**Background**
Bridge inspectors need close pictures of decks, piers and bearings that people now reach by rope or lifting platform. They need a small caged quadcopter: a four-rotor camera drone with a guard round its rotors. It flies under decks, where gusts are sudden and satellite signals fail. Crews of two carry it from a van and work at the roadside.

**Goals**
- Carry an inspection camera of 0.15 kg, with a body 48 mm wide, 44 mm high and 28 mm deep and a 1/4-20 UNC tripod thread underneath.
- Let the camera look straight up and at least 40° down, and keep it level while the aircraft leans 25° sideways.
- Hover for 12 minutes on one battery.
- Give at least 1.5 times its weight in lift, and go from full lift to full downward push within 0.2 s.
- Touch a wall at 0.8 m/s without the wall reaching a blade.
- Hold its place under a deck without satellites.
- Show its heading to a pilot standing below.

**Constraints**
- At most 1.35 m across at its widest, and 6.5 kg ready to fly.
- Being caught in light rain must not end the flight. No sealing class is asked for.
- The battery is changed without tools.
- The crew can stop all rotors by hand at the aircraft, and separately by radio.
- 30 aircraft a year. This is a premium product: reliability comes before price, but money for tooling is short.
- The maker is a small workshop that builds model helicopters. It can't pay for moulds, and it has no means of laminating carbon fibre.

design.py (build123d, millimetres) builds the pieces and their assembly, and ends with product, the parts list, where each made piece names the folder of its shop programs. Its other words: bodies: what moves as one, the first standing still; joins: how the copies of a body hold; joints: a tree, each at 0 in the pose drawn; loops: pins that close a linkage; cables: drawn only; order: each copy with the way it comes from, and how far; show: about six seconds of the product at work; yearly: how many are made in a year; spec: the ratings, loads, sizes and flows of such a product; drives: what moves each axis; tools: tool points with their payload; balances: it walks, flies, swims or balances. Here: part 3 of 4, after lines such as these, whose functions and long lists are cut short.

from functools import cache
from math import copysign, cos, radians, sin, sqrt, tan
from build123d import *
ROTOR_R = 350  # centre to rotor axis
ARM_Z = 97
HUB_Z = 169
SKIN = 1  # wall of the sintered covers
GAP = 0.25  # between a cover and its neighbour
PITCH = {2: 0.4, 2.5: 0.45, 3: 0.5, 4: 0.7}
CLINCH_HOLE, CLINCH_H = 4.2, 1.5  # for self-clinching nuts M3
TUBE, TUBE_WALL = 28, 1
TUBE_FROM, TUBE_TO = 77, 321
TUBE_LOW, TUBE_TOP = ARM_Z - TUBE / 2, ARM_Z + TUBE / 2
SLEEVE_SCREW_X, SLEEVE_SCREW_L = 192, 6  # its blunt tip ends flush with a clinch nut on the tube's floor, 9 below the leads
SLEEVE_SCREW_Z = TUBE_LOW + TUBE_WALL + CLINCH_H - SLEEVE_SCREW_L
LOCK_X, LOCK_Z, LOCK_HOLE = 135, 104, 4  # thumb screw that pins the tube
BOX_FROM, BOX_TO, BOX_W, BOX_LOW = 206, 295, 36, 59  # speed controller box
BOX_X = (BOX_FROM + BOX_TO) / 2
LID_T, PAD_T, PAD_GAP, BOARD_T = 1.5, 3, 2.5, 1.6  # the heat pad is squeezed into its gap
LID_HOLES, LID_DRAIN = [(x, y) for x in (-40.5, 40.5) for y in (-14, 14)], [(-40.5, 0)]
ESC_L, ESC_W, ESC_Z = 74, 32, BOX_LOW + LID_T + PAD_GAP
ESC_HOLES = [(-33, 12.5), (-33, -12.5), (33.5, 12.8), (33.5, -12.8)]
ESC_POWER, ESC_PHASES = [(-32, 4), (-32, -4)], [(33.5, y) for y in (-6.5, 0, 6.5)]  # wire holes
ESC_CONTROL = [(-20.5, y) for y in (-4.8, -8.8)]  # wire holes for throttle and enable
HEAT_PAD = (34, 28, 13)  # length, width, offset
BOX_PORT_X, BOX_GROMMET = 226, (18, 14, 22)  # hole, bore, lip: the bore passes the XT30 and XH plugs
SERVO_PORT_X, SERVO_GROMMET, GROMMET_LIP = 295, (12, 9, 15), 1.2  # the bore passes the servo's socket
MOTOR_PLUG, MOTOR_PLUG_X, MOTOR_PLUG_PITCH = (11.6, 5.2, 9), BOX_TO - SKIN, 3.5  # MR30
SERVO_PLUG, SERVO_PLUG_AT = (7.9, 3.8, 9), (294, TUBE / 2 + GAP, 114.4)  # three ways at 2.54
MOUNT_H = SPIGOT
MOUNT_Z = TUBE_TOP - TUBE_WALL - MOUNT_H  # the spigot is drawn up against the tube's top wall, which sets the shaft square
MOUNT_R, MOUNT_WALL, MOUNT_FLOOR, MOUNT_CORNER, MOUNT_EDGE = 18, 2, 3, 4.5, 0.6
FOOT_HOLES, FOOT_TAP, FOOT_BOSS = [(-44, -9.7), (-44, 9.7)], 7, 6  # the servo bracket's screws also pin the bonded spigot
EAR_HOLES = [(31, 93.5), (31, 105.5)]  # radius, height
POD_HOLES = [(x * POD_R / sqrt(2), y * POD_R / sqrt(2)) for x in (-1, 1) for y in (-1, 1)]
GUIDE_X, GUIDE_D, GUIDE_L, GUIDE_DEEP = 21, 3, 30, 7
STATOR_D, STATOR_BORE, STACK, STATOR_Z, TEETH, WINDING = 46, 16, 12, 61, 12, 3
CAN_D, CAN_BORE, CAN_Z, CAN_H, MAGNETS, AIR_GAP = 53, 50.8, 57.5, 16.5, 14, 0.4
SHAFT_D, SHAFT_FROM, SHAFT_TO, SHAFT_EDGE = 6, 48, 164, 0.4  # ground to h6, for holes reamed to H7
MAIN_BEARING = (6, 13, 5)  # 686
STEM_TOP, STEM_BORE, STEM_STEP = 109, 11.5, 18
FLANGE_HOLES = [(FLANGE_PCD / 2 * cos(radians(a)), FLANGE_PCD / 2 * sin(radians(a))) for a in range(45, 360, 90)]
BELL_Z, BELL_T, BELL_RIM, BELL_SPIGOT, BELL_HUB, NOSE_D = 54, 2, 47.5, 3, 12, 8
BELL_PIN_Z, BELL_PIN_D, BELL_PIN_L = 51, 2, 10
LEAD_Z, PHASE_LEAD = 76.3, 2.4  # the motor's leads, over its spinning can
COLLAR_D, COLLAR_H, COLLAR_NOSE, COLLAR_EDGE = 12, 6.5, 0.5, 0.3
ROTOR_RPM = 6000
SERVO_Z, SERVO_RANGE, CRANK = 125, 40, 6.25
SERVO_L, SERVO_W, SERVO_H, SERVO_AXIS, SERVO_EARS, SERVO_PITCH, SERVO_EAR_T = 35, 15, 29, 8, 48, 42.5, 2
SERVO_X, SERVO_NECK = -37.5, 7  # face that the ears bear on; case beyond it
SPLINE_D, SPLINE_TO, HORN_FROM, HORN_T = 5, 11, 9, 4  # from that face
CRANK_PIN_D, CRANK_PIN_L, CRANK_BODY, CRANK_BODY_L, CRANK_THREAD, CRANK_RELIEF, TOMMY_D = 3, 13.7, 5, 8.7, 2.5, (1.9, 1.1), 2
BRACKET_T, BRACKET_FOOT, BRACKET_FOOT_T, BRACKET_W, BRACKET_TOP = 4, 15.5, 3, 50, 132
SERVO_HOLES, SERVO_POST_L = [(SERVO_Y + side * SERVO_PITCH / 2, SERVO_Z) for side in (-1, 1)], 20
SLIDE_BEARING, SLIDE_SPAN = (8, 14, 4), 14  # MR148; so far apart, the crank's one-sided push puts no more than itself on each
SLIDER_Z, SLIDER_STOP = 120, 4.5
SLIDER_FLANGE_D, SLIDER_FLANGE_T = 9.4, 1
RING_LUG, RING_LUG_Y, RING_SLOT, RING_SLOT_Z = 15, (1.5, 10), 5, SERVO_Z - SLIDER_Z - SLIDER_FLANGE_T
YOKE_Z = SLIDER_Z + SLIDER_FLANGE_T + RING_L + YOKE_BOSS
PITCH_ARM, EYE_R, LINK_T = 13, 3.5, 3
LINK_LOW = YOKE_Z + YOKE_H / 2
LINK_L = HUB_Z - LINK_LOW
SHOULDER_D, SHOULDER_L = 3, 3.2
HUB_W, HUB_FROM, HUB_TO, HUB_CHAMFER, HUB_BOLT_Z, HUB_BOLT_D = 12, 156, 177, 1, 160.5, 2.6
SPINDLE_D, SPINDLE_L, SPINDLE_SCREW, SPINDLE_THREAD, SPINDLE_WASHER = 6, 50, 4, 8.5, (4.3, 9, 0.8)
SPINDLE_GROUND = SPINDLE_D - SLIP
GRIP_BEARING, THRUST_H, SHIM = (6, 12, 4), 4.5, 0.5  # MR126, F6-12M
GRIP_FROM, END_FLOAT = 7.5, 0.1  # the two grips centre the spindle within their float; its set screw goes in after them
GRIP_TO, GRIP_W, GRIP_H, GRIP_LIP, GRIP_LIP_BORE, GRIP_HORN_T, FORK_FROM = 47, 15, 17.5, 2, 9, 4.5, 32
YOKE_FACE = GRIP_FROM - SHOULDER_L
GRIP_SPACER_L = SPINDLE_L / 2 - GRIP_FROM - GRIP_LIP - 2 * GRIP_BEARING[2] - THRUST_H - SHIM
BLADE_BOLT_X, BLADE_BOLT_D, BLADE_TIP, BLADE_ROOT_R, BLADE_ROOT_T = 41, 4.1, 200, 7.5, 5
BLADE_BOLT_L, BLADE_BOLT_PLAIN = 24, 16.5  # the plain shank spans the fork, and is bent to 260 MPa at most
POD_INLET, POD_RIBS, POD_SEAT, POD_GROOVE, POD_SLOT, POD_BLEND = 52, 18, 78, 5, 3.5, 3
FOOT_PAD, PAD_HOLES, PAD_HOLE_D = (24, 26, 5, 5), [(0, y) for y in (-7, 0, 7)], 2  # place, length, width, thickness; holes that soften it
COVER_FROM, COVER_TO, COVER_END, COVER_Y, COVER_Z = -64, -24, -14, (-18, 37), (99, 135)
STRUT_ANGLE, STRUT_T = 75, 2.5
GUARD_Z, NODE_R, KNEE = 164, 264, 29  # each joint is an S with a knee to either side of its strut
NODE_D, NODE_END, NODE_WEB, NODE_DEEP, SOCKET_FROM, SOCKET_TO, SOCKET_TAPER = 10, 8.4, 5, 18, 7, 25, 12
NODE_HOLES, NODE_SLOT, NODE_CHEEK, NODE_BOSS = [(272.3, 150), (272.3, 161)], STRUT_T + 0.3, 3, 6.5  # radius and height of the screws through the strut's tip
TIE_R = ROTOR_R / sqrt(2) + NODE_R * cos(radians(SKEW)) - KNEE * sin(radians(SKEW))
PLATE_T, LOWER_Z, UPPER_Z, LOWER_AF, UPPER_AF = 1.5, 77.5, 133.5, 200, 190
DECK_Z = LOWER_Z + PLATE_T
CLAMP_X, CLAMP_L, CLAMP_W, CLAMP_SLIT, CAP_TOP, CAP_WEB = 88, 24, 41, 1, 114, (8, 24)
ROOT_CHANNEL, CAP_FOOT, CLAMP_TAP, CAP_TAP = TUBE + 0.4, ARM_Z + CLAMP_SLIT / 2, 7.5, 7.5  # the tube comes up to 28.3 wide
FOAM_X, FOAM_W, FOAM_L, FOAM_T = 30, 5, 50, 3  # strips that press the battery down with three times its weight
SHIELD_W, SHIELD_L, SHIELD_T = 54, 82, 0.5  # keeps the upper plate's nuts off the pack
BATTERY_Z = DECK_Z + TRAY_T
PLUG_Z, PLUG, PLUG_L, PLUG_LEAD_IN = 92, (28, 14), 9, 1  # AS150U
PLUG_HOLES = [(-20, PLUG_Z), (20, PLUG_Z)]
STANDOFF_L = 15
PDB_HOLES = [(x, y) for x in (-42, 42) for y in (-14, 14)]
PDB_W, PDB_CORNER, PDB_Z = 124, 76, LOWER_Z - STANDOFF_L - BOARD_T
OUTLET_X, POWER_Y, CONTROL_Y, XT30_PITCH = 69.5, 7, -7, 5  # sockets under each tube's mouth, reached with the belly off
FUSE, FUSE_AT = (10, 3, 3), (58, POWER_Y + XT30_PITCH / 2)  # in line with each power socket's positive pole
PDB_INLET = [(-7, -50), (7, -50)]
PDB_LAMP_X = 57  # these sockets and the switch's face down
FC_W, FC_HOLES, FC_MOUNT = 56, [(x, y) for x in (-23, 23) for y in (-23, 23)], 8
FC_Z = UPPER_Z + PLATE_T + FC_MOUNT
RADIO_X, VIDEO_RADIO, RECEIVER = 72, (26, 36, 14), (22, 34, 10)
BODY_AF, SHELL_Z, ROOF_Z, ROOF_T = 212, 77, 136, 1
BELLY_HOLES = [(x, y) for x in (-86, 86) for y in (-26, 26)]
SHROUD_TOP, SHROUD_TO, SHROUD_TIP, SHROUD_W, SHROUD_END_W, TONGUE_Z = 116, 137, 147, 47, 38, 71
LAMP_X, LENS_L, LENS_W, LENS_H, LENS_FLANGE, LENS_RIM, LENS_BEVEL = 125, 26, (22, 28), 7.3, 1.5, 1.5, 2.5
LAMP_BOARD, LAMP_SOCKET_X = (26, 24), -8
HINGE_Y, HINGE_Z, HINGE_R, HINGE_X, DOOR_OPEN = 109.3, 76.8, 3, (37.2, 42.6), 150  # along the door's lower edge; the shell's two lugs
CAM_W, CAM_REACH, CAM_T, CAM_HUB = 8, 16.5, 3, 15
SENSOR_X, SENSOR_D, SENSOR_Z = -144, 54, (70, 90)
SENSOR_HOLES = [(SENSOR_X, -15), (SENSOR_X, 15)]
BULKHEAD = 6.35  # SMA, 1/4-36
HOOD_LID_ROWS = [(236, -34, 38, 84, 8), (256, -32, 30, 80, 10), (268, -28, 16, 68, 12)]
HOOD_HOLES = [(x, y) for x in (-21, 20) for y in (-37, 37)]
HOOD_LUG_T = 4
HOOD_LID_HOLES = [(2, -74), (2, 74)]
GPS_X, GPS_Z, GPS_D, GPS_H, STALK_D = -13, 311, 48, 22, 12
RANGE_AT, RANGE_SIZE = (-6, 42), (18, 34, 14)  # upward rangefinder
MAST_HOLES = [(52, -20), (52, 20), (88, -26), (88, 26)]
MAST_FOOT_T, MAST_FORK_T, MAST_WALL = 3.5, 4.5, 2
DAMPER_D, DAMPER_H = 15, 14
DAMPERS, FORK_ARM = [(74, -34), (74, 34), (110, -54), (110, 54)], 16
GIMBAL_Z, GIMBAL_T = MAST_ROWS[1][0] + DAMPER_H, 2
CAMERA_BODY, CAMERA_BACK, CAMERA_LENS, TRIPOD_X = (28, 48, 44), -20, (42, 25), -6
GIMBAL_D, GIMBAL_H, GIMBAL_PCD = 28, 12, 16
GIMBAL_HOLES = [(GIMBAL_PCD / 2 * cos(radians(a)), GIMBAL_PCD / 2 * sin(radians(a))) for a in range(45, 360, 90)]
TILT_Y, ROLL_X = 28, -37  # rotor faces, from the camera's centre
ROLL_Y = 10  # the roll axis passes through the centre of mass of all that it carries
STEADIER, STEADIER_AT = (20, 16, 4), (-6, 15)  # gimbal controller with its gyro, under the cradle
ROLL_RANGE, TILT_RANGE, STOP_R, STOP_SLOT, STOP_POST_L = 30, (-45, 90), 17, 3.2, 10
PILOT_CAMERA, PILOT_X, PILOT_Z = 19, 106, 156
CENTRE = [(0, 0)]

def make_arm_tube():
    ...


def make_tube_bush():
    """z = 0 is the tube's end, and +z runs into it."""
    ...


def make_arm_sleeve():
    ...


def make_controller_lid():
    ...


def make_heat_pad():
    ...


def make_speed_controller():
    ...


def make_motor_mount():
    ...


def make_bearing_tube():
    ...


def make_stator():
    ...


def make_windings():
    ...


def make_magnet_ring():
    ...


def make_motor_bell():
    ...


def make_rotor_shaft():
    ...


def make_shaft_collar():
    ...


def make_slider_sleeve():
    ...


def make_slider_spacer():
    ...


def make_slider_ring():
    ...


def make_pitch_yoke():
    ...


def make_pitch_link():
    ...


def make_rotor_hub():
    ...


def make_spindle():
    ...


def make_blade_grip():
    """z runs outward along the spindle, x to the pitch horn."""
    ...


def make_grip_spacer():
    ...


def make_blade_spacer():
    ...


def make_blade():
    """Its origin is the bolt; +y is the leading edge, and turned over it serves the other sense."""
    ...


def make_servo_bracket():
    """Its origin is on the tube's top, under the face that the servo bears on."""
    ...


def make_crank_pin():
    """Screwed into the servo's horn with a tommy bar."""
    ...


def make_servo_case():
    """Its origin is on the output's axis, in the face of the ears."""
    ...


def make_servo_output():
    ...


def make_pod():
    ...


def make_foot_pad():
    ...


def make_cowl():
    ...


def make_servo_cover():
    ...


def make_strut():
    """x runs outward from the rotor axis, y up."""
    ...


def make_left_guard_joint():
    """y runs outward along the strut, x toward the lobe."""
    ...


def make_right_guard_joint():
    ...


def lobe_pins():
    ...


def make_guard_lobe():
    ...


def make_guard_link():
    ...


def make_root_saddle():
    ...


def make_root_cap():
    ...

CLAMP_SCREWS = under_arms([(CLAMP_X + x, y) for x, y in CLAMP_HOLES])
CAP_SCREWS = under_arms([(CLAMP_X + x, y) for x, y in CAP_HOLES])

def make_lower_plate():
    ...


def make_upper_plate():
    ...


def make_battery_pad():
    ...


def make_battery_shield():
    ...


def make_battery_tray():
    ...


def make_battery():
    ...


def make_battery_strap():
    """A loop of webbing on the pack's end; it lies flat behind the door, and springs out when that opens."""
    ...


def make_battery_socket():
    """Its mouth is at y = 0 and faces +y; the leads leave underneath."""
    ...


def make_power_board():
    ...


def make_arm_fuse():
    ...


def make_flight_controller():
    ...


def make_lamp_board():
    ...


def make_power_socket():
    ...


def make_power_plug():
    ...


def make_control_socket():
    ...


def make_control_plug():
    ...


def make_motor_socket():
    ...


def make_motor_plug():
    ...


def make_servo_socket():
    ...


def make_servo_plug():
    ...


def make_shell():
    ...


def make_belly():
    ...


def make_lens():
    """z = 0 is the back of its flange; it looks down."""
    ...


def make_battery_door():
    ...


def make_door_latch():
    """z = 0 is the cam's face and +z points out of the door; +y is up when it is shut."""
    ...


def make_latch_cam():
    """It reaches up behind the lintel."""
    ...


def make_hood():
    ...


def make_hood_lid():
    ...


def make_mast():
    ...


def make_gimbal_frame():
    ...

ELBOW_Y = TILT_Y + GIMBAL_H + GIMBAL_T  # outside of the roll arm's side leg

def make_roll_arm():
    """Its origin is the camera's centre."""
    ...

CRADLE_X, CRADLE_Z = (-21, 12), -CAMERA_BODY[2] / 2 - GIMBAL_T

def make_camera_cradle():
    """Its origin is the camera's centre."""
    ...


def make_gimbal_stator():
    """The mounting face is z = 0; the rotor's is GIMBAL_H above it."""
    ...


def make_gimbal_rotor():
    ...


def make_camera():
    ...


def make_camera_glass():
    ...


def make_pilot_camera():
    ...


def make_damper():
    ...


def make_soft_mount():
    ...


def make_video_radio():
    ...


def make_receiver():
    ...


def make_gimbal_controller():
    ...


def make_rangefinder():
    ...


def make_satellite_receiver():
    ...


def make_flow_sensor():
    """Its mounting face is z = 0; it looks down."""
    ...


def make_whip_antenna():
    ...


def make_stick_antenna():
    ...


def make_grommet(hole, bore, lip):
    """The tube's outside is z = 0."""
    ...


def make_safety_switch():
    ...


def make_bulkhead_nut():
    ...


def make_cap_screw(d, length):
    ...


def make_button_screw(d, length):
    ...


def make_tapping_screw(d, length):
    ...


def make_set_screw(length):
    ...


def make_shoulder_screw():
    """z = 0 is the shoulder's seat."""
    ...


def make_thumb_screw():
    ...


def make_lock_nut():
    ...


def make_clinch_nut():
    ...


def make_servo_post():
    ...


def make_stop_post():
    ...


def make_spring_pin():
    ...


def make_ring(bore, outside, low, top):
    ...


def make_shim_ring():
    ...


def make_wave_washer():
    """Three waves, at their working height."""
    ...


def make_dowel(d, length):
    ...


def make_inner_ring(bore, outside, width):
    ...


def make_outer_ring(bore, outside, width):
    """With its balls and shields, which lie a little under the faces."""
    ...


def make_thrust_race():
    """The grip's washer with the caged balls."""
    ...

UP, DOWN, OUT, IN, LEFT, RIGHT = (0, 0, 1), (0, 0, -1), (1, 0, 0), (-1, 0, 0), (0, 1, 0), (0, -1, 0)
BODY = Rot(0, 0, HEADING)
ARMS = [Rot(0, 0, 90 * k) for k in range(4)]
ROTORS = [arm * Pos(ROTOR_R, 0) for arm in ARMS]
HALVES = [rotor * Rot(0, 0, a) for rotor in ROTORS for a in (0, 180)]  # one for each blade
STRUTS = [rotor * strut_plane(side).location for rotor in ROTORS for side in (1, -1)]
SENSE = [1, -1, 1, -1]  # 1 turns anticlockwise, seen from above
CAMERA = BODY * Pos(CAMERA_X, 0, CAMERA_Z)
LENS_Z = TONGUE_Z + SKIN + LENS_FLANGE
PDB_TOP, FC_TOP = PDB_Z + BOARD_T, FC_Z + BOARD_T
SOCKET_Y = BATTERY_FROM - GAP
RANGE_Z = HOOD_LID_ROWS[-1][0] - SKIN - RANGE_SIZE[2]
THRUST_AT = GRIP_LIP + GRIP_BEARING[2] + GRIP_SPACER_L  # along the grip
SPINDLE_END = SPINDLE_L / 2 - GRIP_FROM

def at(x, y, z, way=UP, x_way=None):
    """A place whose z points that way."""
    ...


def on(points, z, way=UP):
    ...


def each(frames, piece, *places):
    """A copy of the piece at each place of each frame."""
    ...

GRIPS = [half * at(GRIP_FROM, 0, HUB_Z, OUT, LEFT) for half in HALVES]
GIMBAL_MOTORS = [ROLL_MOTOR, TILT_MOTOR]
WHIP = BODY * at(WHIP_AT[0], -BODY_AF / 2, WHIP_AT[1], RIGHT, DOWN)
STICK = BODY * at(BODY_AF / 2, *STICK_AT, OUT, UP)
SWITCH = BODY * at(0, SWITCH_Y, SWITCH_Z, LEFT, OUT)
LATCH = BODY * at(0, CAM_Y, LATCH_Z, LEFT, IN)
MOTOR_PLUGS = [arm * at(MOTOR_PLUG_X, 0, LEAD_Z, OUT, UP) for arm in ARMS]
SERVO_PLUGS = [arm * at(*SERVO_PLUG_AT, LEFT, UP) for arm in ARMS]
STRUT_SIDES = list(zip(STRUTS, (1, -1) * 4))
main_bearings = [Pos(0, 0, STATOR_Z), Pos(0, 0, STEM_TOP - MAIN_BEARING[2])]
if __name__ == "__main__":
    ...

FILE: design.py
    slide_bearings = [Pos(0, 0, SLIDER_Z + SLIDER_FLANGE_T + n * SLIDE_SPAN) for n in range(2)]
    grip_bearings = [Pos(0, 0, GRIP_LIP), Pos(0, 0, SPINDLE_END - GRIP_BEARING[2])]
    lens, lamp, lamp_place = make_lens(), make_lamp_board(), at(LAMP_X, 0, LENS_Z + BOARD_T, DOWN, OUT)
    blade, strut_screw, insert = make_blade(), make_button_screw(3, 8), make_ring(3, 4, -4, 0)
    assembly = Compound(children=[
        BODY * Pos(0, 0, LOWER_Z) * make_lower_plate(),  # Lower plate-1
        BODY * Pos(0, 0, UPPER_Z) * make_upper_plate(),  # Upper plate-1
        *each([BODY], make_clinch_nut(), *on(BELLY_HOLES, DECK_Z)),  # Lower plate nut
        *each([BODY], make_clinch_nut(), *on(FC_HOLES + HOOD_HOLES + MAST_HOLES, UPPER_Z, DOWN)),  # Upper plate nut
        *each([BODY], make_battery_pad(), *[Pos(side * FOAM_X, 0, UPPER_Z - FOAM_T) for side in (1, -1)]),  # Battery pad
        BODY * Pos(0, 0, UPPER_Z - CLINCH_H - SHIELD_T) * make_battery_shield(),  # Battery shield-1
        *each(ARMS, make_root_saddle(), Pos(CLAMP_X, 0, DECK_Z)),  # Root saddle
        *each(ARMS, make_root_cap(), Pos(CLAMP_X, 0, CAP_FOOT)),  # Root cap
        *each([BODY], make_cap_screw(3, 25), *on(CLAMP_SCREWS, LOWER_Z, DOWN)),  # Clamp screw
        *each([BODY], make_button_screw(3, 8), *on(CAP_SCREWS, UPPER_Z + PLATE_T)),  # Roof screw
        BODY * make_shell(),  # Shell-1
        BODY * make_belly(),  # Belly-1
        *each([BODY], make_button_screw(3, 6), *on(BELLY_HOLES, LOWER_Z - 3, DOWN)),  # Belly screw
        *each(ARMS, insert, at(LOCK_X, SHROUD_END_W / 2 + 1.5, LOCK_Z, LEFT)),  # Lock insert
        *each(ARMS, make_thumb_screw(), at(LOCK_X, SHROUD_END_W / 2 + 1.5, LOCK_Z, LEFT)),  # Lock screw
        *each(ARMS[:2], lens, Pos(LAMP_X, 0, LENS_Z)),  # Green lens
        *each(ARMS[2:], lens, Pos(LAMP_X, 0, LENS_Z)),  # Red lens
        *each(ARMS[:2], lamp, lamp_place),  # Green lamp board
        *each(ARMS[2:], lamp, lamp_place),  # Red lamp board
        BODY * make_battery_door(),  # Battery door-1
        *each([BODY], make_spring_pin(), *[at(side * (HINGE_X[1] - BELL_PIN_L / 2), HINGE_Y, HINGE_Z, OUT, UP) for side in (1, -1)]),  # Door pin
        LATCH * make_door_latch(),  # Door latch-1
        LATCH * make_wave_washer(),  # Latch washer-1
        LATCH * make_latch_cam(),  # Latch cam-1
        LATCH * at(0, 0, -CAM_T, DOWN) * make_tapping_screw(2.2, 6.5),  # Latch screw-1
        BODY * Pos(0, 0, DECK_Z) * make_battery_tray(),  # Battery tray-1
        *each([BODY], make_button_screw(3, 8), *on(PDB_HOLES, BATTERY_Z)),  # Tray screw
        BODY * Pos(0, 0, BATTERY_Z) * make_battery(),  # Battery-1
        BODY * Pos(0, 0, BATTERY_Z) * make_battery_strap(),  # Battery strap-1
        BODY * Pos(0, SOCKET_Y, PLUG_Z) * make_battery_socket(),  # Battery socket-1
        *each([BODY], make_tapping_screw(2.2, 6.5), *[at(x, SOCKET_Y - 9, z, RIGHT) for x, z in PLUG_HOLES]),  # Socket screw
        *each([BODY], make_ring(3, 6, 0, STANDOFF_L), *on(PDB_HOLES, PDB_TOP)),  # Standoff
        BODY * Pos(0, 0, PDB_Z) * make_power_board(),  # Power board-1
        *each([BODY], make_button_screw(3, 6), *on(PDB_HOLES, PDB_Z, DOWN)),  # Power board screw
        *each(ARMS, make_arm_fuse(), Pos(*FUSE_AT, PDB_TOP)),  # Arm fuse
        *each(ARMS, make_power_socket(), Pos(OUTLET_X, POWER_Y, PDB_TOP)),  # Power socket
        *each(ARMS, make_power_plug(), Pos(OUTLET_X, POWER_Y, PDB_TOP)),  # Power plug
        *each(ARMS, make_control_socket(), Pos(OUTLET_X, CONTROL_Y, PDB_TOP)),  # Control socket
        *each(ARMS, make_control_plug(), Pos(OUTLET_X, CONTROL_Y, PDB_TOP)),  # Control plug
        *each([BODY], make_soft_mount(), *on(FC_HOLES, UPPER_Z + PLATE_T)),  # Soft mount
        BODY * Pos(0, 0, FC_Z) * make_flight_controller(),  # Flight controller-1
        *each([BODY], make_button_screw(3, 6), *on(FC_HOLES, FC_TOP)),  # Controller screw
        BODY * Pos(RADIO_X, 0, DECK_Z) * make_video_radio(),  # Video radio-1
        BODY * Pos(-RADIO_X, 0, DECK_Z) * make_receiver(),  # Receiver-1
        WHIP * make_whip_antenna(),  # Whip antenna-1
        STICK * make_stick_antenna(),  # Stick antenna-1
        SWITCH * make_safety_switch(),  # Safety switch-1
        *each([WHIP, STICK, SWITCH], make_bulkhead_nut(), at(0, 0, -SKIN, DOWN)),  # Bulkhead nut
        BODY * Pos(SENSOR_X, 0, SENSOR_Z[1] - 2) * make_flow_sensor(),  # Flow sensor-1
        *each([BODY], make_button_screw(2.5, 6), *on(SENSOR_HOLES, SENSOR_Z[1])),  # Sensor screw
        BODY * make_hood(),  # Hood-1
        *each([BODY], make_button_screw(3, 8), *on(HOOD_HOLES, ROOF_Z + HOOD_LUG_T)),  # Hood screw
        BODY * make_hood_lid(),  # Hood lid-1
        *each([BODY], make_tapping_screw(2.2, 9.5), *on(HOOD_LID_HOLES, HOOD_LID_ROWS[0][0] + 2)),  # Hood lid screw
        BODY * Pos(*RANGE_AT, RANGE_Z) * make_rangefinder(),  # Rangefinder-1
        BODY * Pos(GPS_X, 0, GPS_Z) * make_satellite_receiver(),  # Satellite receiver-1
        BODY * make_mast(),  # Mast-1
        *each([BODY], make_button_screw(3, 8), *on(MAST_HOLES, ROOF_Z + MAST_FOOT_T)),  # Mast screw
        BODY * Pos(PILOT_X, 0, PILOT_Z) * make_pilot_camera(),  # Pilot camera-1
        *each([BODY], make_cap_screw(2, 5), *[at(PILOT_X, s * (PILOT_CAMERA / 2 + 2), PILOT_Z, (0, s, 0)) for s in (1, -1)]),  # Pilot camera screw
        *each([BODY], make_damper(), *on(DAMPERS, GIMBAL_Z - DAMPER_H)),  # Damper
        *each([BODY], make_button_screw(3, 8), *on(DAMPERS, GIMBAL_Z - DAMPER_H - MAST_FORK_T, DOWN)),  # Lower damper screw
        *each([BODY], make_button_screw(3, 6), *on(DAMPERS, GIMBAL_Z + GIMBAL_T)),  # Upper damper screw
        BODY * Pos(0, 0, GIMBAL_Z) * make_gimbal_frame(),  # Gimbal frame-1
        *each(GIMBAL_MOTORS, make_gimbal_stator()),  # Gimbal stator
        *each(GIMBAL_MOTORS, make_gimbal_rotor()),  # Gimbal rotor
        *each(GIMBAL_MOTORS, make_button_screw(2.5, 6), *on(GIMBAL_HOLES, -GIMBAL_T, DOWN)),  # Gimbal stator screw
        *each(GIMBAL_MOTORS, make_button_screw(2.5, 6), *on(GIMBAL_HOLES, GIMBAL_H + GIMBAL_T)),  # Gimbal rotor screw
        *each([CAMERA], make_button_screw(2.5, 16), at(ROLL_X + GIMBAL_T, ROLL_Y + STOP_R, 0, OUT), at(-STOP_R, ELBOW_Y, 0, LEFT)),  # Stop screw
        *each([CAMERA], make_stop_post(), at(ROLL_X, ROLL_Y + STOP_R, 0, IN), at(-STOP_R, ELBOW_Y - GIMBAL_T, 0, RIGHT)),  # Stop post
        CAMERA * make_roll_arm(),  # Roll arm-1
        CAMERA * make_camera_cradle(),  # Camera cradle-1
        CAMERA * make_camera(),  # Camera-1
        CAMERA * at(CAMERA_LENS[1] - 4, 0, 0, OUT) * make_camera_glass(),  # Camera glass-1
        CAMERA * at(TRIPOD_X, 0, CRADLE_Z, DOWN) * make_button_screw(6.35, 7),  # Camera screw-1
        CAMERA * Pos(*STEADIER_AT, CRADLE_Z - STEADIER[2]) * make_gimbal_controller(),  # Gimbal controller-1
        *each(ARMS, make_arm_tube(), Pos(0, 0, ARM_Z)),  # Arm tube
        *each(ARMS, make_tube_bush(), at(TUBE_FROM, 0, ARM_Z, OUT, UP)),  # Tube bush
        *each(ARMS, make_grommet(*SERVO_GROMMET), Pos(SERVO_PORT_X, 0, TUBE_TOP)),  # Grommet
        *each(ARMS, make_grommet(*BOX_GROMMET), at(BOX_PORT_X, 0, TUBE_LOW, DOWN)),  # Box grommet
        *each(ARMS, make_arm_sleeve()),  # Arm sleeve
        *each(ARMS, make_button_screw(3, SLEEVE_SCREW_L), at(SLEEVE_SCREW_X, 0, SLEEVE_SCREW_Z, DOWN)),  # Sleeve screw
        *each(ARMS, make_clinch_nut(), Pos(SLEEVE_SCREW_X, 0, TUBE_LOW + TUBE_WALL)),  # Sleeve nut
        *each(MOTOR_PLUGS, make_motor_socket()),  # Motor socket
        *each(MOTOR_PLUGS, make_motor_plug()),  # Motor plug
        *each(SERVO_PLUGS, make_servo_socket()),  # Servo socket
        *each(SERVO_PLUGS, make_servo_plug()),  # Servo plug
        *each(ARMS, make_speed_controller(), Pos(BOX_X, 0, ESC_Z)),  # Speed controller
        *each(ARMS, make_tapping_screw(2.2, 6.5), *[at(BOX_X + x, y, ESC_Z, DOWN) for x, y in ESC_HOLES]),  # Board screw
        *each(ARMS, make_heat_pad(), Pos(BOX_X + HEAT_PAD[2], 0, BOX_LOW + LID_T)),  # Heat pad
        *each(ARMS, make_controller_lid(), Pos(BOX_X, 0, BOX_LOW)),  # Controller lid
        *each(ARMS, make_tapping_screw(2.2, 6.5), *[at(BOX_X + x, y, BOX_LOW, DOWN) for x, y in LID_HOLES]),  # Lid screw
        *each(ROTORS, make_motor_mount(), Pos(0, 0, MOUNT_Z)),  # Motor mount
        *each(ROTORS, make_dowel(GUIDE_D, GUIDE_L), Pos(GUIDE_X, 0, MOUNT_Z + MOUNT_H - GUIDE_DEEP)),  # Guide pin
        *each(ROTORS, make_bearing_tube(), Pos(0, 0, STATOR_Z)),  # Bearing tube
        *each(ROTORS, make_cap_screw(3, 8), *on(FLANGE_HOLES, MOUNT_Z + MOUNT_FLOOR)),  # Flange screw
        *each(ROTORS, make_stator(), Pos(0, 0, STATOR_Z)),  # Stator
        *each(ROTORS, make_windings(), Pos(0, 0, STATOR_Z)),  # Windings
        *each(ROTORS, make_outer_ring(*MAIN_BEARING), *main_bearings),  # Main bearing outer
        *each(ROTORS, make_inner_ring(*MAIN_BEARING), *main_bearings),  # Main bearing inner
        *each(ROTORS, make_rotor_shaft(), Pos(0, 0, SHAFT_FROM)),  # Rotor shaft
        *each(ROTORS, make_shaft_collar(), Pos(0, 0, STEM_TOP)),  # Shaft collar
        *each(ROTORS, make_set_screw(4), at(SHAFT_D / 2 + 4, 0, STEM_TOP + (COLLAR_H + COLLAR_NOSE) / 2, OUT)),  # Collar screw
        *each(ROTORS, make_motor_bell(), Pos(0, 0, BELL_Z)),  # Motor bell

        *each(ROTORS, make_magnet_ring(), Pos(0, 0, CAN_Z)),  # Magnet ring
        *each(ROTORS, make_spring_pin(), at(0, 0, BELL_PIN_Z, LEFT, OUT)),  # Bell pin
        *each(ROTORS, make_slider_sleeve(), Pos(0, 0, SLIDER_Z)),  # Slider sleeve
        *each(ROTORS, make_inner_ring(*SLIDE_BEARING), *slide_bearings),  # Slider bearing inner
        *each(ROTORS, make_outer_ring(*SLIDE_BEARING), *slide_bearings),  # Slider bearing outer
        *each(ROTORS, make_slider_spacer(), slide_bearings[0] * Pos(0, 0, SLIDE_BEARING[2])),  # Slider spacer
        *each(ROTORS, make_slider_ring(), slide_bearings[0]),  # Slider ring
        *each(ROTORS, make_pitch_yoke(), Pos(0, 0, YOKE_Z)),  # Pitch yoke
        *each(HALVES, make_pitch_link(), at(YOKE_FACE + (SHOULDER_L - LINK_T) / 2, PITCH_ARM, LINK_LOW + LINK_L / 2, OUT, UP)),  # Pitch link
        *each(HALVES, make_shoulder_screw(), at(YOKE_FACE, PITCH_ARM, LINK_LOW, OUT)),  # Yoke pin
        *each(HALVES, make_shoulder_screw(), at(GRIP_FROM, PITCH_ARM, HUB_Z, IN)),  # Horn pin
        *each(ROTORS, make_rotor_hub(), Pos(0, 0, HUB_Z)),  # Rotor hub
        *each(ROTORS, make_cap_screw(2.5, HUB_W), at(0, -HUB_W / 2, HUB_BOLT_Z, RIGHT)),  # Hub bolt
        *each(ROTORS, make_spindle(), at(0, 0, HUB_Z, OUT)),  # Spindle
        *each(ROTORS, make_set_screw(5), Pos(0, 0, HUB_Z + SPINDLE_GROUND / 2 + 5)),  # Spindle set screw
        *each(GRIPS, make_shim_ring(), Pos(0, 0, -SHIM)),  # Hub shim
        *each(GRIPS, make_blade_grip()),  # Blade grip
        *each(GRIPS, make_outer_ring(*GRIP_BEARING), *grip_bearings),  # Grip bearing outer
        *each(GRIPS, make_inner_ring(*GRIP_BEARING), *grip_bearings),  # Grip bearing inner
        *each(GRIPS, make_grip_spacer(), Pos(0, 0, THRUST_AT - GRIP_SPACER_L)),  # Grip spacer
        *each(GRIPS, make_thrust_race(), Pos(0, 0, THRUST_AT)),  # Thrust race
        *each(GRIPS, make_ring(SPINDLE_D, GRIP_BEARING[1] - 0.2, THRUST_H - 1, THRUST_H), Pos(0, 0, THRUST_AT)),  # Thrust washer
        *each(GRIPS, make_ring(SPINDLE_D + 0.1, SPINDLE_D + 2, 0, SHIM), Pos(0, 0, THRUST_AT + THRUST_H)),  # Thrust shim
        *each(GRIPS, make_ring(*SPINDLE_WASHER[:2], 0, SPINDLE_WASHER[2]), Pos(0, 0, SPINDLE_END)),  # Spindle washer
        *each(GRIPS, make_cap_screw(SPINDLE_SCREW, 8), Pos(0, 0, SPINDLE_END + SPINDLE_WASHER[2])),  # Spindle screw
        *[half * at(BLADE_BOLT_X, 0, HUB_Z, (0, 0, SENSE[n // 2]), OUT) * blade for n, half in enumerate(HALVES)],  # Blade
        *each(HALVES, make_blade_spacer(), *[at(BLADE_BOLT_X, 0, HUB_Z + side * BLADE_ROOT_T / 2, (0, 0, side)) for side in (1, -1)]),  # Blade spacer
        *each(HALVES, make_cap_screw(4, BLADE_BOLT_L), Pos(BLADE_BOLT_X, 0, HUB_Z + GRIP_H / 2)),  # Blade bolt
        *each(HALVES, make_lock_nut(), at(BLADE_BOLT_X, 0, HUB_Z - GRIP_H / 2, DOWN)),  # Blade nut
        *each(ROTORS, make_servo_bracket(), Pos(SERVO_X, 0, TUBE_TOP)),  # Servo bracket
        *each(ROTORS, make_button_screw(2.5, 10), *on(FOOT_HOLES, TUBE_TOP + BRACKET_FOOT_T)),  # Bracket screw
        *each(ROTORS, make_servo_case(), Pos(SERVO_X, 0, SERVO_Z)),  # Servo case
        *each(ROTORS, make_servo_output(), Pos(SERVO_X, 0, SERVO_Z)),  # Servo output
        *each(ROTORS, make_crank_pin(), at(SERVO_X + HORN_FROM + HORN_T, CRANK, SERVO_Z, OUT)),  # Crank pin
        *each(ROTORS, make_servo_post(), *[at(SERVO_X - SERVO_EAR_T, y, z, IN) for y, z in SERVO_HOLES]),  # Servo post
        *each(ROTORS, make_servo_cover()),  # Servo cover
        *each(ROTORS, make_button_screw(2.5, 10), *[at(COVER_FROM, y, z, IN) for y, z in SERVO_HOLES]),  # Servo cover screw
        *each(ROTORS, make_cowl()),  # Cowl
        *each(ROTORS, make_pod()),  # Pod
        *each(ROTORS, make_tapping_screw(2.2, 19), *on(POD_HOLES, POD_SEAT, DOWN)),  # Pod screw
        *each(ROTORS, make_foot_pad(), Pos(FOOT_PAD[0], 0)),  # Foot pad
        *each(STRUTS, make_strut(), Pos(0, 0, -STRUT_T / 2)),  # Strut
        *[frame * at(r, z, side * STRUT_T / 2, (0, 0, side)) * strut_screw for frame, side in STRUT_SIDES for r, z in EAR_HOLES],  # Strut screw
        *each(ROTORS, make_left_guard_joint(), Rot(0, 0, STRUT_ANGLE - 90) * Pos(0, NODE_R, GUARD_Z)),  # Left guard joint
        *each(ROTORS, make_right_guard_joint(), Rot(0, 0, 90 - STRUT_ANGLE) * Pos(0, -NODE_R, GUARD_Z)),  # Right guard joint
        *[frame * at(r, z, side * (NODE_SLOT / 2 + NODE_CHEEK), (0, 0, side)) * make_tapping_screw(2.2, 13) for frame, side in STRUT_SIDES for r, z in NODE_HOLES],  # Guard screw
        *each(ROTORS, make_tapping_screw(2.2, 13), *on(lobe_pins(), GUARD_Z - NODE_D / 2 - GAP, DOWN)),  # Lobe screw
        *each(ROTORS, make_guard_lobe(), Pos(0, 0, GUARD_Z)),  # Guard lobe
        *each(ARMS, make_guard_link(), Rot(0, 0, 45) * Pos(TIE_R, 0, GUARD_Z)),  # Guard link
    ])


# ---------------------------------------------------------------- product

DARK, BLACK, STEEL = "#2e333b plastic", "black anodised", "stainless steel"
ALU, HARD_ALU, SHEET_ALU = "aluminium 6061-T6", "aluminium 7075-T6", "aluminium 5052-H32"
PRINTED, SHAFT_STEEL, PIN_STEEL = "PA12", "stainless steel 420", "alloy steel 42CrMo4"


def made(name, material, finish, folder=None, **more):
    return {name: {"folder": folder or name.lower().replace(" ", "_"), "material": material, "finish": finish, **more}}


def bought(what, *names, **more):
    return {name: {"bought": what, **more} for name in names}


def thread(male, d, pitch, start, end):
    return {"male": male, "d": d, "pitch": pitch, "from": list(start), "to": list(end)}


def tapped(points, d, pitch, span):
    return [thread(False, d, pitch, (x, y, span[0]), (x, y, span[1])) for x, y in points]


def unit(what, name, grams, finish="black plastic", material="plastic", **more):
    return bought(what, name, grams=grams, finish=finish, material=material, **more)


MOTOR = "brushless outrunner motor kit 4612, 350 KV, 22.2 V 600 W"
SERVO = "mini digital servo 35 x 15 x 29, metal gears, 7.4 V, 0.7 N m, 2.8 A at stall, with horn"
GIMBAL_MOTOR = "direct-drive gimbal servo motor 28 x 12, 12 V, 0.06 N m, with driver and magnetic encoder"
ZOOM_CAMERA = "inspection camera 20 megapixel with lens, 12 V 4 W"
PACK = "lithium polymer battery pack 6S 22.2 V 10 Ah 25C, 184 x 70 x 51, with protection, thermistor, pull strap and AS150U plug"
SMA = [thread(True, BULKHEAD, 0.706, (0, 0, 0), (0, 0, -6))]

PIECES = {
    **made("Lower plate", ALU, BLACK), **made("Upper plate", ALU, BLACK), **made("Battery pad", "foam", "black foam"), **made("Battery shield", "PC", "black plastic"),
    **made("Root saddle", ALU, BLACK), **made("Root cap", ALU, BLACK),
    **made("Shell", PRINTED, DARK), **made("Belly", PRINTED, DARK), **made("Battery door", PRINTED, DARK), **made("Battery tray", PRINTED, DARK),
    **made("Door latch", PRINTED, "black plastic"), **made("Latch cam", PRINTED, "black plastic"), **made("Tube bush", PRINTED, DARK),
    **made("Hood", PRINTED, DARK), **made("Hood lid", PRINTED, DARK), **made("Mast", PRINTED, DARK),
    **made("Green lens", "acrylic", "#22e070 plastic", "lens"), **made("Red lens", "acrylic", "#f0281e plastic", "lens"),
    **made("Green lamp board", "FR4", "white"), **made("Red lamp board", "FR4", "white"),
    **made("Power board", "FR4", "green"), **made("Flight controller", "FR4", "blue"), **made("Speed controller", "FR4", "blue"),
    **made("Gimbal frame", SHEET_ALU, BLACK), **made("Roll arm", SHEET_ALU, BLACK), **made("Camera cradle", SHEET_ALU, BLACK),
    **made("Arm tube", ALU, "dark grey anodised"), **made("Arm sleeve", PRINTED, DARK),
    **made("Controller lid", SHEET_ALU, BLACK), **made("Heat pad", "silicone", "grey rubber"),
    **made("Motor mount", ALU, BLACK), **made("Bearing tube", ALU, "aluminium"), **made("Motor bell", ALU, BLACK),
    **made("Rotor shaft", SHAFT_STEEL, STEEL), **made("Spindle", SHAFT_STEEL, STEEL), **made("Shaft collar", ALU, "aluminium"),
    **made("Slider sleeve", "phosphor bronze", "bronze"), **made("Slider spacer", HARD_ALU, "aluminium"), **made("Slider ring", ALU, BLACK), **made("Pitch yoke", HARD_ALU, BLACK),
    **made("Pitch link", "acetal (POM)", "black plastic"), **made("Rotor hub", HARD_ALU, BLACK),
    **made("Blade grip", HARD_ALU, BLACK), **made("Grip spacer", HARD_ALU, "aluminium"), **made("Blade spacer", HARD_ALU, "aluminium"),
    **made("Servo bracket", ALU, "aluminium"), **made("Servo cover", PRINTED, DARK),
    **made("Crank pin", PIN_STEEL, "blackened steel", threads=[thread(True, CRANK_THREAD, 0.45, (0, 0, -CRANK_RELIEF[1]), (0, 0, -HORN_T))]),
    **made("Cowl", PRINTED, DARK), **made("Pod", PRINTED, "white plastic"), **made("Foot pad", "rubber EPDM", "grey rubber"),
    **made("Strut", ALU, "dark grey anodised"), **made("Left guard joint", PRINTED, DARK), **made("Right guard joint", PRINTED, DARK),
    **made("Guard lobe", ALU, BLACK), **made("Guard link", ALU, BLACK),
    **unit("symmetric helicopter rotor blade 160 mm, carbon over foam, bushed 5 mm root, sold in pairs matched to 0.02 g and balanced", "Blade", 12, "#4a4d52 plastic", "carbon fibre"),
    **unit(MOTOR, "Stator", 58, "grey steel", "electrical steel"), **unit(MOTOR, "Windings", 36, "copper", "copper"),
    **unit(MOTOR, "Magnet ring", 42, "blackened steel", "steel and neodymium"),
    **unit(SERVO, "Servo case", 29),
    **unit(SERVO, "Servo output", 2, "aluminium", "steel and aluminium", threads=[thread(False, CRANK_THREAD, 0.45, (HORN_FROM + HORN_T, CRANK, 0), (HORN_FROM, CRANK, 0))]),
    **unit(GIMBAL_MOTOR, "Gimbal stator", 20, BLACK, "aluminium and copper", threads=tapped(GIMBAL_HOLES, 2.5, 0.45, (0, 4.6))),
    **unit(GIMBAL_MOTOR, "Gimbal rotor", 15, "grey anodised", "aluminium and steel", threads=tapped(GIMBAL_HOLES, 2.5, 0.45, (GIMBAL_H, GIMBAL_H - 4.6))),
    **unit(ZOOM_CAMERA, "Camera", 120, threads=tapped([(TRIPOD_X, 0)], 6.35, 1.27, (-CAMERA_BODY[2] / 2, 6 - CAMERA_BODY[2] / 2))),
    **unit(ZOOM_CAMERA, "Camera glass", 6, "#16242a glass", "glass"),
    **unit("pilot's video camera 19 x 19, 5 V 0.6 W", "Pilot camera", 8,
           threads=[thread(False, 2, 0.4, (0, s * PILOT_CAMERA / 2, 0), (0, s * (PILOT_CAMERA / 2 - 4), 0)) for s in (1, -1)]),
    **unit("gimbal controller with gyro and accelerometer, 12 V 0.4 W", "Gimbal controller", 3),
    **unit(PACK, "Battery", 1350, "#30509a plastic"), **unit(PACK, "Battery strap", 1, "black fabric", "nylon webbing", flexible=True),
    **unit("AS150U anti-spark panel socket, 150 A", "Battery socket", 20, "yellow plastic"),  # both poles lie in one insulating body
    **unit("XT30 board socket, 30 A", "Power socket", 1, "yellow plastic"), **unit("XT30 cable plug, 30 A", "Power plug", 1, "yellow plastic"),
    **unit("surface-mounted fuse 40 A, for 25.2 V DC or more, 10 x 3 x 3", "Arm fuse", 0.3, "white", "ceramic"),
    **unit("JST XH board socket, 5 ways, 3 A", "Control socket", 0.5, "white plastic"), **unit("JST XH cable plug, 5 ways, 3 A", "Control plug", 0.5, "white plastic"),
    **unit("MR30 cable socket, 3 poles, 30 A", "Motor socket", 1.5, "yellow plastic"), **unit("MR30 cable plug, 3 poles, 30 A", "Motor plug", 1.5, "yellow plastic"),
    **unit("keyed servo lead socket, 3 ways, 3 A", "Servo socket", 0.4), **unit("keyed servo lead plug, 3 ways, 3 A", "Servo plug", 0.3),
    **unit("video and telemetry radio module, 12 V 3 W", "Video radio", 24, "aluminium", "aluminium"),
    **unit("radio control receiver 2.4 GHz, 5 V 0.4 W", "Receiver", 9),
    **unit("satellite receiver with compass, 5 V 0.5 W", "Satellite receiver", 32, "#4b5866 plastic"),
    **unit("laser rangefinder module 12 m, 5 V 0.4 W", "Rangefinder", 8),
    **unit("optical flow and laser range sensor, 5 V 0.8 W", "Flow sensor", 24, threads=tapped([(x - SENSOR_X, y) for x, y in SENSOR_HOLES], 2.5, 0.45, (0, -6))),
    **unit("whip antenna with SMA bulkhead", "Whip antenna", 6, threads=SMA), **unit("stick antenna with SMA bulkhead", "Stick antenna", 9, threads=SMA),
    **unit("latching push switch, sealed, 1/4-36 bush, 24 V 0.5 A", "Safety switch", 3, threads=SMA),
    **unit("bulkhead nut 1/4-36", "Bulkhead nut", 0.5, "brass", "brass", threads=tapped(CENTRE, BULKHEAD, 0.706, (0, 2))),
    **unit("silicone vibration damper 15 x 14, two M3 tapped holes", "Damper", 4, "dark grey rubber", "silicone",
           threads=tapped(CENTRE, 3, 0.5, (0, 5)) + tapped(CENTRE, 3, 0.5, (DAMPER_H, DAMPER_H - 5))),
    **unit("rubber anti-vibration standoff 7 x 8, M3 stud and tapped hole", "Soft mount", 0.9, "black rubber", "rubber and brass",
           threads=[thread(True, 3, 0.5, (0, 0, 0), (0, 0, -3))] + tapped(CENTRE, 3, 0.5, (FC_MOUNT, FC_MOUNT - 5.5))),
    **unit("aluminium round spacer M3 x 15, threaded, outside 6", "Standoff", 0.91, "aluminium", "aluminium", threads=tapped(CENTRE, 3, 0.5, (0, STANDOFF_L))),
    **unit("male-female hexagon standoff M2.5 x 20 + 6, 4.5 across flats, aluminium", "Servo post", 0.9, "aluminium", "aluminium",
           threads=[thread(True, 2.5, 0.45, (0, 0, 0), (0, 0, -6))] + tapped(CENTRE, 2.5, 0.45, (SERVO_POST_L, SERVO_POST_L - 8))),
    **unit("hexagon spacer M2.5 x 10, tapped through, 4 across flats, brass", "Stop post", 0.8, "nickel", "brass", threads=tapped(CENTRE, 2.5, 0.45, (0, STOP_POST_L))),
    **bought("slotted spring pin ISO 8752 2 x 10, heavy duty, 2.82 kN", "Bell pin", "Door pin", grams=0.146, finish="oiled spring steel", material="spring steel", flexible=True),
    **bought("wave spring washer 8 x 14 x 0.15, for 8 mm shaft, 25 N", "Latch washer", grams=0.119, finish="bright steel", material="spring steel", flexible=True),
    **unit("rubber grommet for a 12 mm hole, 12 x 9, 1 mm panel", "Grommet", 0.4, "black rubber", "rubber", flexible=True),
    **unit("rubber grommet for an 18 mm hole, 18 x 14, 1 mm panel", "Box grommet", 0.7, "black rubber", "rubber", flexible=True),
    **bought("BEARING 686", "Main bearing outer", "Main bearing inner"),
    **bought("ball bearing MR148ZZ, 8 x 14 x 4", "Slider bearing outer", "Slider bearing inner", material="bearing steel", finish="steel"),
    **bought("ball bearing MR126ZZ, 6 x 12 x 4", "Grip bearing outer", "Grip bearing inner", material="bearing steel", finish="steel"),
    **bought("thrust ball bearing F6-12M, 6 x 12 x 4.5", "Thrust race", "Thrust washer", material="bearing steel", finish="steel"),
    **bought("shim ring 6 x 12 x 0.5, steel, DIN 988", "Hub shim", material="steel strip, cold rolled", finish="steel", grams=0.33),
    **bought("shim ring 6 x 8 x 0.5, steel", "Thrust shim", material="steel", finish="steel"),
    **bought("shoulder screw 3 x 3.2, M2", "Yoke pin", "Horn pin", material=STEEL, finish=STEEL, threads=[thread(True, 2, 0.4, (0, 0, 0), (0, 0, -4))]),
    **bought("knurled thumb screw M3 x 10, with collar, head 12 x 7.5", "Lock screw", material="steel", finish="blackened steel", threads=[thread(True, 3, 0.5, (0, 0, 0), (0, 0, -10))]),
    **bought("camera screw 1/4-20 UNC x 7, button head", "Camera screw", material=STEEL, finish=STEEL, threads=[thread(True, 6.35, 1.27, (0, 0, 0), (0, 0, -7))]),
    **bought("blade bolt M4 x 24 with 16 of plain shank, socket head, class 12.9", "Blade bolt", material="alloy steel", finish="blackened steel",
             threads=[thread(True, 4, PITCH[4], (0, 0, -BLADE_BOLT_PLAIN), (0, 0, -BLADE_BOLT_L))]),
    # Every screw in metal is set with threadlocker, which is not listed
    **bought("ISO4762 M2x5", "Pilot camera screw"), **bought("ISO4762 M4x8", "Spindle screw"), **bought("ISO4762 M2.5x12", "Hub bolt"),
    **bought("ISO4762 M3x8", "Flange screw"), **bought("ISO7380 M3x6", "Sleeve screw"),
    **bought("ISO4762 M3x25", "Clamp screw"),  # at 0.5 N m they squeeze the tube between saddle and cap; the slit stays open
    **bought("ISO7380 M2.5x6", "Sensor screw", "Gimbal stator screw", "Gimbal rotor screw"),
    **bought("ISO7380 M2.5x10", "Bracket screw", "Servo cover screw"), **bought("ISO7380 M2.5x16", "Stop screw"),
    **bought("ISO7380 M3x6", "Power board screw", "Controller screw", "Upper damper screw"),
    **bought("ISO7380 M3x6", "Belly screw", finish="blackened steel"),
    **bought("ISO7380 M3x8", "Roof screw", "Tray screw", "Hood screw", "Mast screw", "Lower damper screw", "Strut screw"),
    **bought("TAPPING 2.2x6.5", "Socket screw", "Board screw", "Latch screw"), **bought("TAPPING 2.2x6.5", "Lid screw", finish="blackened steel"),
    **bought("TAPPING 2.2x9.5", "Hood lid screw"), **bought("TAPPING 2.2x19", "Pod screw", finish="blackened steel"), **bought("TAPPING 2.2x13", "Guard screw", "Lobe screw"),
    **bought("ISO4026 M3x4", "Collar screw"), **bought("ISO4026 M3x5", "Spindle set screw"),
    **bought("ISO10511 M4", "Blade nut"), **bought("ISO7089 M4", "Spindle washer"), **bought("INSERT M3x4", "Lock insert"),
    **bought("ISO2338 3x30", "Guide pin"), **bought("CLINCH M3", "Lower plate nut", "Upper plate nut", "Sleeve nut"),
}


def point(frame, *xyz):
    return [round(v, 3) for v in (frame * Pos(*xyz)).position]


def toward(frame, way):
    return [round(v, 5) for v in ((frame * Pos(*way)).position - frame.position).normalized()]


def one(name, k=0):
    return f"{name}-{k + 1}"


def some(name, count, k=0):
    """The copies of a piece in the k-th place that has that many."""
    return [one(name, k * count + n) for n in range(count)]


def put(copies, frame=BODY, way=UP, travel=30):
    return {"put": [copies] if isinstance(copies, str) else copies, "from": toward(frame, way), "travel": travel}


def group(name, first, *steps):
    return {"group": name, "steps": [{"put": [first] if isinstance(first, str) else first}, *steps]}


def hinge(name, base, moves, frame, where, axis, **more):
    return {"name": name, "type": "hinge", "on": base, "moves": moves, "at": point(frame, *where), "axis": toward(frame, axis), **more}


def cable(d, finish, frame, *stations):
    """Stations are (x, y, z, direction), and a body's name after that if it isn't the frame."""
    return {"d": d, "finish": finish, "through": [[(body or ["frame"])[0], point(frame, x, y, z), toward(frame, way)] for x, y, z, way, *body in stations]}


bodies, joins, joints, loops, drives, cables, order = {"frame": []}, [], [], [], [], [], []

# Rails, all from the battery (22.2 V, 41 A in hover, 110 A peak) through the 150 A anti-spark socket, two 10 AWG leads and the power board's three shunts:
#   22.2 V, 27 A peak an arm (600 W): XT30 plug and 14 AWG pair to each speed controller, in a braided sleeve through bush and grommet; three 16 AWG phase leads
#     and an MR30 plug on to the motor, which takes 30 A for its peak torque. Beyond that the flight controller eases the pitch. No brake or encoder.
#   7.4 V, 4 x 3 A, a converter for each pitch servo (2.8 A at stall): three cores of the control plug (supply, return, pitch) go to a socket under the servo's cover.
#     Its other two cores (throttle, enable) go to the speed controller, which has no return but the battery's.
#   12 V, 3 A: gimbal harness (supply, bus, video) to roll motor, tilt motor, camera and the gimbal controller, which steadies it by its own gyro; video radio; four lamp leads.
#   5 V, 3 A: avionics lead to the flight controller, and from it to receiver, satellite receiver and rangefinder; flow sensor; pilot's camera from the radio.
#   Each converter has a fuse, and each arm's feed one of 40 A, since the pack's own protection has to pass the peak of all four.
#   Stop: the safety switch opens the 5 V enable line, which after 0.1 s holds all four speed controllers in reset; the radio's cut switch stops their throttle signals.
for k, (arm, rotor) in enumerate(zip(ARMS, ROTORS)):
    n, blades = k + 1, (2 * k, 2 * k + 1)
    spin, slider, ring, crank = f"rotor {n}", f"slider {n}", f"ring {n}", f"servo {n}"
    shaft, tube, sleeve, mount = one("Rotor shaft", k), one("Bearing tube", k), one("Slider sleeve", k), one("Motor mount", k)
    bodies[spin] = [one(name, k) for name in ("Rotor shaft", "Shaft collar", "Collar screw", "Motor bell", "Magnet ring", "Bell pin", "Rotor hub", "Hub bolt", "Spindle", "Spindle set screw")]
    bodies[spin] += some("Grip bearing inner", 4, k) + [c for name in ("Main bearing inner", "Hub shim", "Thrust washer", "Thrust shim", "Spindle washer", "Spindle screw") for c in some(name, 2, k)]
    bodies[slider] = [sleeve, one("Slider spacer", k), one("Pitch yoke", k), *some("Slider bearing inner", 2, k), *some("Yoke pin", 2, k)]
    bodies[ring] = [one("Slider ring", k), *some("Slider bearing outer", 2, k)]
    bodies[crank] = [one("Servo output", k), one("Crank pin", k)]
    joints += [hinge(spin, "frame", spin, rotor, (0, 0, STEM_TOP), (0, 0, SENSE[k])),
               hinge(crank, "frame", crank, rotor, (SERVO_X + SERVO_NECK, 0, SERVO_Z), OUT, range=[-SERVO_RANGE, SERVO_RANGE]),
               {**hinge(slider, spin, slider, rotor, (0, 0, YOKE_Z), UP), "type": "slide"},
               hinge(ring, slider, ring, rotor, (0, 0, SERVO_Z), UP)]
    loops += [{"type": "slot", "between": [ring, crank], "at": point(rotor, 2 - RING_LUG, CRANK, SERVO_Z), "axis": toward(rotor, OUT), "along": toward(rotor, LEFT)},
              {"type": "slot", "between": [ring, "frame"], "at": point(rotor, GUIDE_X, 0, SERVO_Z), "axis": toward(rotor, OUT), "along": UP}]
    drives += [{"joint": spin, "by": [one("Stator", k), one("Magnet ring", k)], "rated": 0.45, "peak": 0.8, "speed": 6 * ROTOR_RPM, "brake": False},
               {"joint": crank, "by": [one("Servo case", k), one("Servo output", k)], "rated": 0.25, "peak": 0.7, "speed": 1000, "brake": False}]
    joins += [[one("Heat pad", k), one("Controller lid", k), "glue"], [one("Guide pin", k), mount, "press"], [one("Stator", k), tube, "glue"],
              [one("Magnet ring", k), one("Motor bell", k), "glue"], [one("Bell pin", k), one("Motor bell", k), "press"], [one("Bell pin", k), shaft, "press"],
              [one("Pitch yoke", k), sleeve, "glue"], [one("Foot pad", k), one("Pod", k), "glue"],
              [one("Main bearing inner", 2 * k + 1), shaft, "press"],  # a push fit, kept in place by its balls and the collar
              [one("Lock insert", k), "Shell-1", "press"],  # knurled and melted in
              [one("Arm fuse", k), "Power board-1", "solder"], [one("Power socket", k), "Power board-1", "solder"], [one("Control socket", k), "Power board-1", "solder"],
              [one("Power plug", k), one("Power socket", k), "press"], [one("Control plug", k), one("Control socket", k), "press"],  # held by their sprung contacts
              [one("Motor plug", k), one("Motor socket", k), "press"], [one("Servo plug", k), one("Servo socket", k), "press"],
              [one("Motor socket", k), one("Arm sleeve", k), "glue"], [one("Servo socket", k), one("Arm sleeve", k), "glue"],  # with silicone, which peels off
              [mount, one("Arm tube", k), "glue"], [one("Tube bush", k), one("Arm tube", k), "glue"],  # with epoxy
              [one("Sleeve nut", k), one("Arm tube", k), "press"],
              [one("Guard link", k), one("Left guard joint", k), "glue"], [one("Guard link", k), one("Right guard joint", (k + 1) % 4), "glue"]]
    head_steps, link_steps, horn_steps = [], [], []
    for b in blades:
        half, grip, link = HALVES[b], f"blade {b + 1}", f"link {b + 1}"
        bodies[grip] = [one(name, b) for name in ("Blade grip", "Grip spacer", "Thrust race", "Horn pin", "Blade", "Blade bolt", "Blade nut")] + some("Grip bearing outer", 2, b) + some("Blade spacer", 2, b)
        bodies[link] = [one("Pitch link", b)]
        joints += [hinge(grip, spin, grip, half, (GRIP_FROM + GRIP_LIP, 0, HUB_Z), OUT), hinge(link, slider, link, half, (YOKE_FACE + SHOULDER_L / 2, PITCH_ARM, LINK_LOW), OUT)]
        loops += [{"between": [link, grip], "at": point(half, YOKE_FACE + SHOULDER_L / 2, PITCH_ARM, HUB_Z), "axis": toward(half, OUT)}]
        joins += [[one("Main bearing outer", b), tube, "press"], [one("Slider bearing outer", b), one("Slider ring", k), "glue"]]
        joins += [[spacer, one("Blade", b), "glue"] for spacer in some("Blade spacer", 2, b)]
        order += [group(grip, one("Blade", b), put(one("Blade spacer", 2 * b)), put(one("Blade spacer", 2 * b + 1), way=DOWN))]
        first, second = ([one("Grip bearing outer", 2 * b + i), one("Grip bearing inner", 2 * b + i)] for i in range(2))
        head_steps += [put(copies, half, OUT, 50) for copies in (one("Hub shim", b), one("Blade grip", b), first, one("Grip spacer", b), [one("Thrust race", b), one("Thrust washer", b)],
                                                                   one("Thrust shim", b), second, one("Spindle washer", b), one("Spindle screw", b))]
        link_steps += [put(one("Pitch link", b), half, OUT, 15), put(one("Yoke pin", b), half, OUT, 15)]
        horn_steps += [put(one("Horn pin", b), half, IN, 12)]
    main, slide = ([[one(f"{name} bearing outer", b), one(f"{name} bearing inner", b)] for b in blades] for name in ("Main", "Slider"))
    order += [
        group(f"bell {n}", one("Motor bell", k), put(one("Magnet ring", k))),
        group(f"motor {n}", tube, put(main[0], way=DOWN), put(main[1]), put([one("Stator", k), one("Windings", k)], way=DOWN),
              put(shaft, travel=80), put(f"@bell {n}", way=DOWN), put(one("Bell pin", k), rotor, RIGHT, 35),
              put(mount, travel=90), put(some("Flange screw", 4, k), travel=90), put(one("Guide pin", k)),
              put(one("Shaft collar", k), travel=65), put(one("Collar screw", k), rotor, OUT, 8)),
        group(f"slider {n}", sleeve, put(slide[0], travel=40), put(one("Slider spacer", k), travel=40), put(one("Slider ring", k), travel=40), put(slide[1], travel=40), put(one("Pitch yoke", k)), *link_steps),
        group(f"head {n}", one("Rotor hub", k), put(one("Spindle", k), rotor, OUT, 40), *head_steps, put(one("Spindle set screw", k))),
        group(f"pitch servo {n}", [one("Servo case", k), one("Servo output", k)], put(one("Crank pin", k), arm, OUT, 10)),
        group(f"arm {n}", one("Arm tube", k), {"put": [one("Sleeve nut", k)], "path": [[0, 0, 5], [100 * v for v in toward(arm, IN)]]},  # set on a horn anvil
              put(one("Arm sleeve", k), arm, OUT, 150), put(one("Sleeve screw", k), way=DOWN),
              put(one("Tube bush", k), arm, IN), put(one("Box grommet", k), way=DOWN), put(one("Grommet", k)), put(one("Servo socket", k)),
              {"put": [one("Motor socket", k)], "path": [[14 * v for v in toward(arm, IN)], [0, 0, -30]]},
              put(one("Speed controller", k), way=DOWN), put(some("Board screw", 4, k), way=DOWN), put(one("Heat pad", k), way=DOWN),
              put(one("Controller lid", k), way=DOWN), put(some("Lid screw", 4, k), way=DOWN),
              put(f"@motor {n}", arm, OUT, 40), {"put": [one("Motor plug", k)], "path": [[8 * v for v in toward(arm, OUT)], [0, 0, -40]]},
              put(f"@slider {n}", travel=50),
              *[step for s, side in zip(blades, (1, -1)) for step in (put(one("Strut", s), STRUTS[s], OUT), put(some("Strut screw", 2, s), STRUTS[s], (0, 0, side), 12))],
              put(one("Cowl", k), travel=100), put(one("Pod", k), way=DOWN, travel=45), put(some("Pod screw", 4, k), way=DOWN, travel=50), put(one("Foot pad", k), way=DOWN),
              put(f"@head {n}"), put(one("Hub bolt", k), rotor, RIGHT, 20), *horn_steps,  # with the grips held level, the links hold the slider's slot at the crank's height
              {"put": [one("Servo bracket", k)], "path": [[0, 0, 1.5], [4 * v for v in toward(arm, IN)], [0, 0, 35]]}, put(some("Bracket screw", 2, k)),
              put(f"@pitch servo {n}", arm, IN, 45), put(some("Servo post", 2, k), arm, IN, 30), put(one("Servo plug", k), arm, LEFT),
              put(one("Servo cover", k), arm, IN, 45), put(some("Servo cover screw", 2, k), arm, IN, 15)),
        group(f"lobe {n}", one("Guard lobe", k), put(one("Left guard joint", k), rotor, (-1, 1, 0)), put(one("Right guard joint", k), rotor, (-1, -1, 0)),
              put(some("Lobe screw", 2, k), way=DOWN)),
    ]
    board_top, port_x = ESC_Z + BOARD_T, BOX_PORT_X - 3.5
    for y, (pad_x, pad_y), colour in zip((POWER_Y + XT30_PITCH / 2, POWER_Y - XT30_PITCH / 2), ESC_POWER, ("red rubber", "black rubber")):
        cables.append(cable(3, colour, arm, (OUTLET_X, y, PDB_TOP + 14, UP), (OUTLET_X, y, 84, UP), (OUTLET_X + 12, y - 1, 96, OUT), (port_x - 10, pad_y / 2, 96, OUT),
                            (port_x, pad_y / 2, 86, DOWN), (port_x, pad_y / 2, 82, DOWN), (BOX_X + pad_x, pad_y, board_top, DOWN)))
    x, y, port_x = BOX_X + ESC_CONTROL[0][0], (ESC_CONTROL[0][1] + ESC_CONTROL[1][1]) / 2, BOX_PORT_X + 2.5
    cables.append(cable(2, "grey rubber", arm, (OUTLET_X, CONTROL_Y + 3, PDB_TOP + 12, UP), (OUTLET_X, CONTROL_Y + 3, 89, UP), (OUTLET_X + 12, CONTROL_Y + 3, 101, OUT),
                        (port_x - 12, -3, 101, OUT), (port_x, -3, 89, DOWN), (port_x, -3, 81, DOWN), (x, y, board_top, DOWN)))
    x, y, z = SERVO_PLUG_AT
    cables.append(cable(1.5, "orange rubber", arm, (OUTLET_X, CONTROL_Y - 2, PDB_TOP + 12, UP), (OUTLET_X, CONTROL_Y - 2, 93, UP), (OUTLET_X + 12, CONTROL_Y - 1, 105, OUT),
                        (x - 4.7, 0, 105, OUT), (x, 0, z - 4.7, UP), (x, 4.7, z, LEFT), (x, y, z, LEFT)))
    y += SERVO_PLUG[2] + 5
    cables.append(cable(1.5, "orange rubber", arm, (x, y, z, LEFT), (x + 4.5, y + 4.5, z - 2, (2, 0, -1)), (x + 9, y, z - 4, RIGHT), (x + 9, y - 6, SERVO_Z - SERVO_W / 2, UP)))
    for lane, (x, y) in zip((-1, 0, 1), ESC_PHASES):
        cables.append(cable(PHASE_LEAD, "black rubber", arm, (ROTOR_R + 2 - STATOR_D / 2, y, LEAD_Z, IN), (MOTOR_PLUG_X + MOTOR_PLUG[2] + 5, lane * MOTOR_PLUG_PITCH, LEAD_Z, IN)))
        cables.append(cable(PHASE_LEAD, "black rubber", arm, (MOTOR_PLUG_X, lane * MOTOR_PLUG_PITCH, LEAD_Z, IN), (BOX_X + x, y, LEAD_Z - 10, DOWN), (BOX_X + x, y, board_top, DOWN)))
    cables.append(cable(1.6, "black rubber", arm, (PDB_LAMP_X, 0, PDB_Z, DOWN), (PDB_LAMP_X, 0, 54, DOWN), (PDB_LAMP_X - 6, 0, 48, IN), (34, 10, 48, LEFT), (50, 20, 50, OUT),
                        (84, 8, 57, (2, -1, 2)), (92, 0, 69, (1, 0, 2)), (101, 0, 74.5, OUT), (LAMP_X + LAMP_SOCKET_X - 2, 0, LENS_Z + BOARD_T + 1.4, OUT)))  # its loop lets the belly down by 70

for x, y in PDB_INLET:
    cables.append(cable(4.5, "red rubber" if x > 0 else "black rubber", BODY, (x, SOCKET_Y - 12, PLUG_Z - PLUG[1] / 2, DOWN), (x, SOCKET_Y - 12, 82, DOWN), (x, -82, PDB_TOP + 2.5, LEFT), (x, y, PDB_TOP + 2.5, LEFT)))
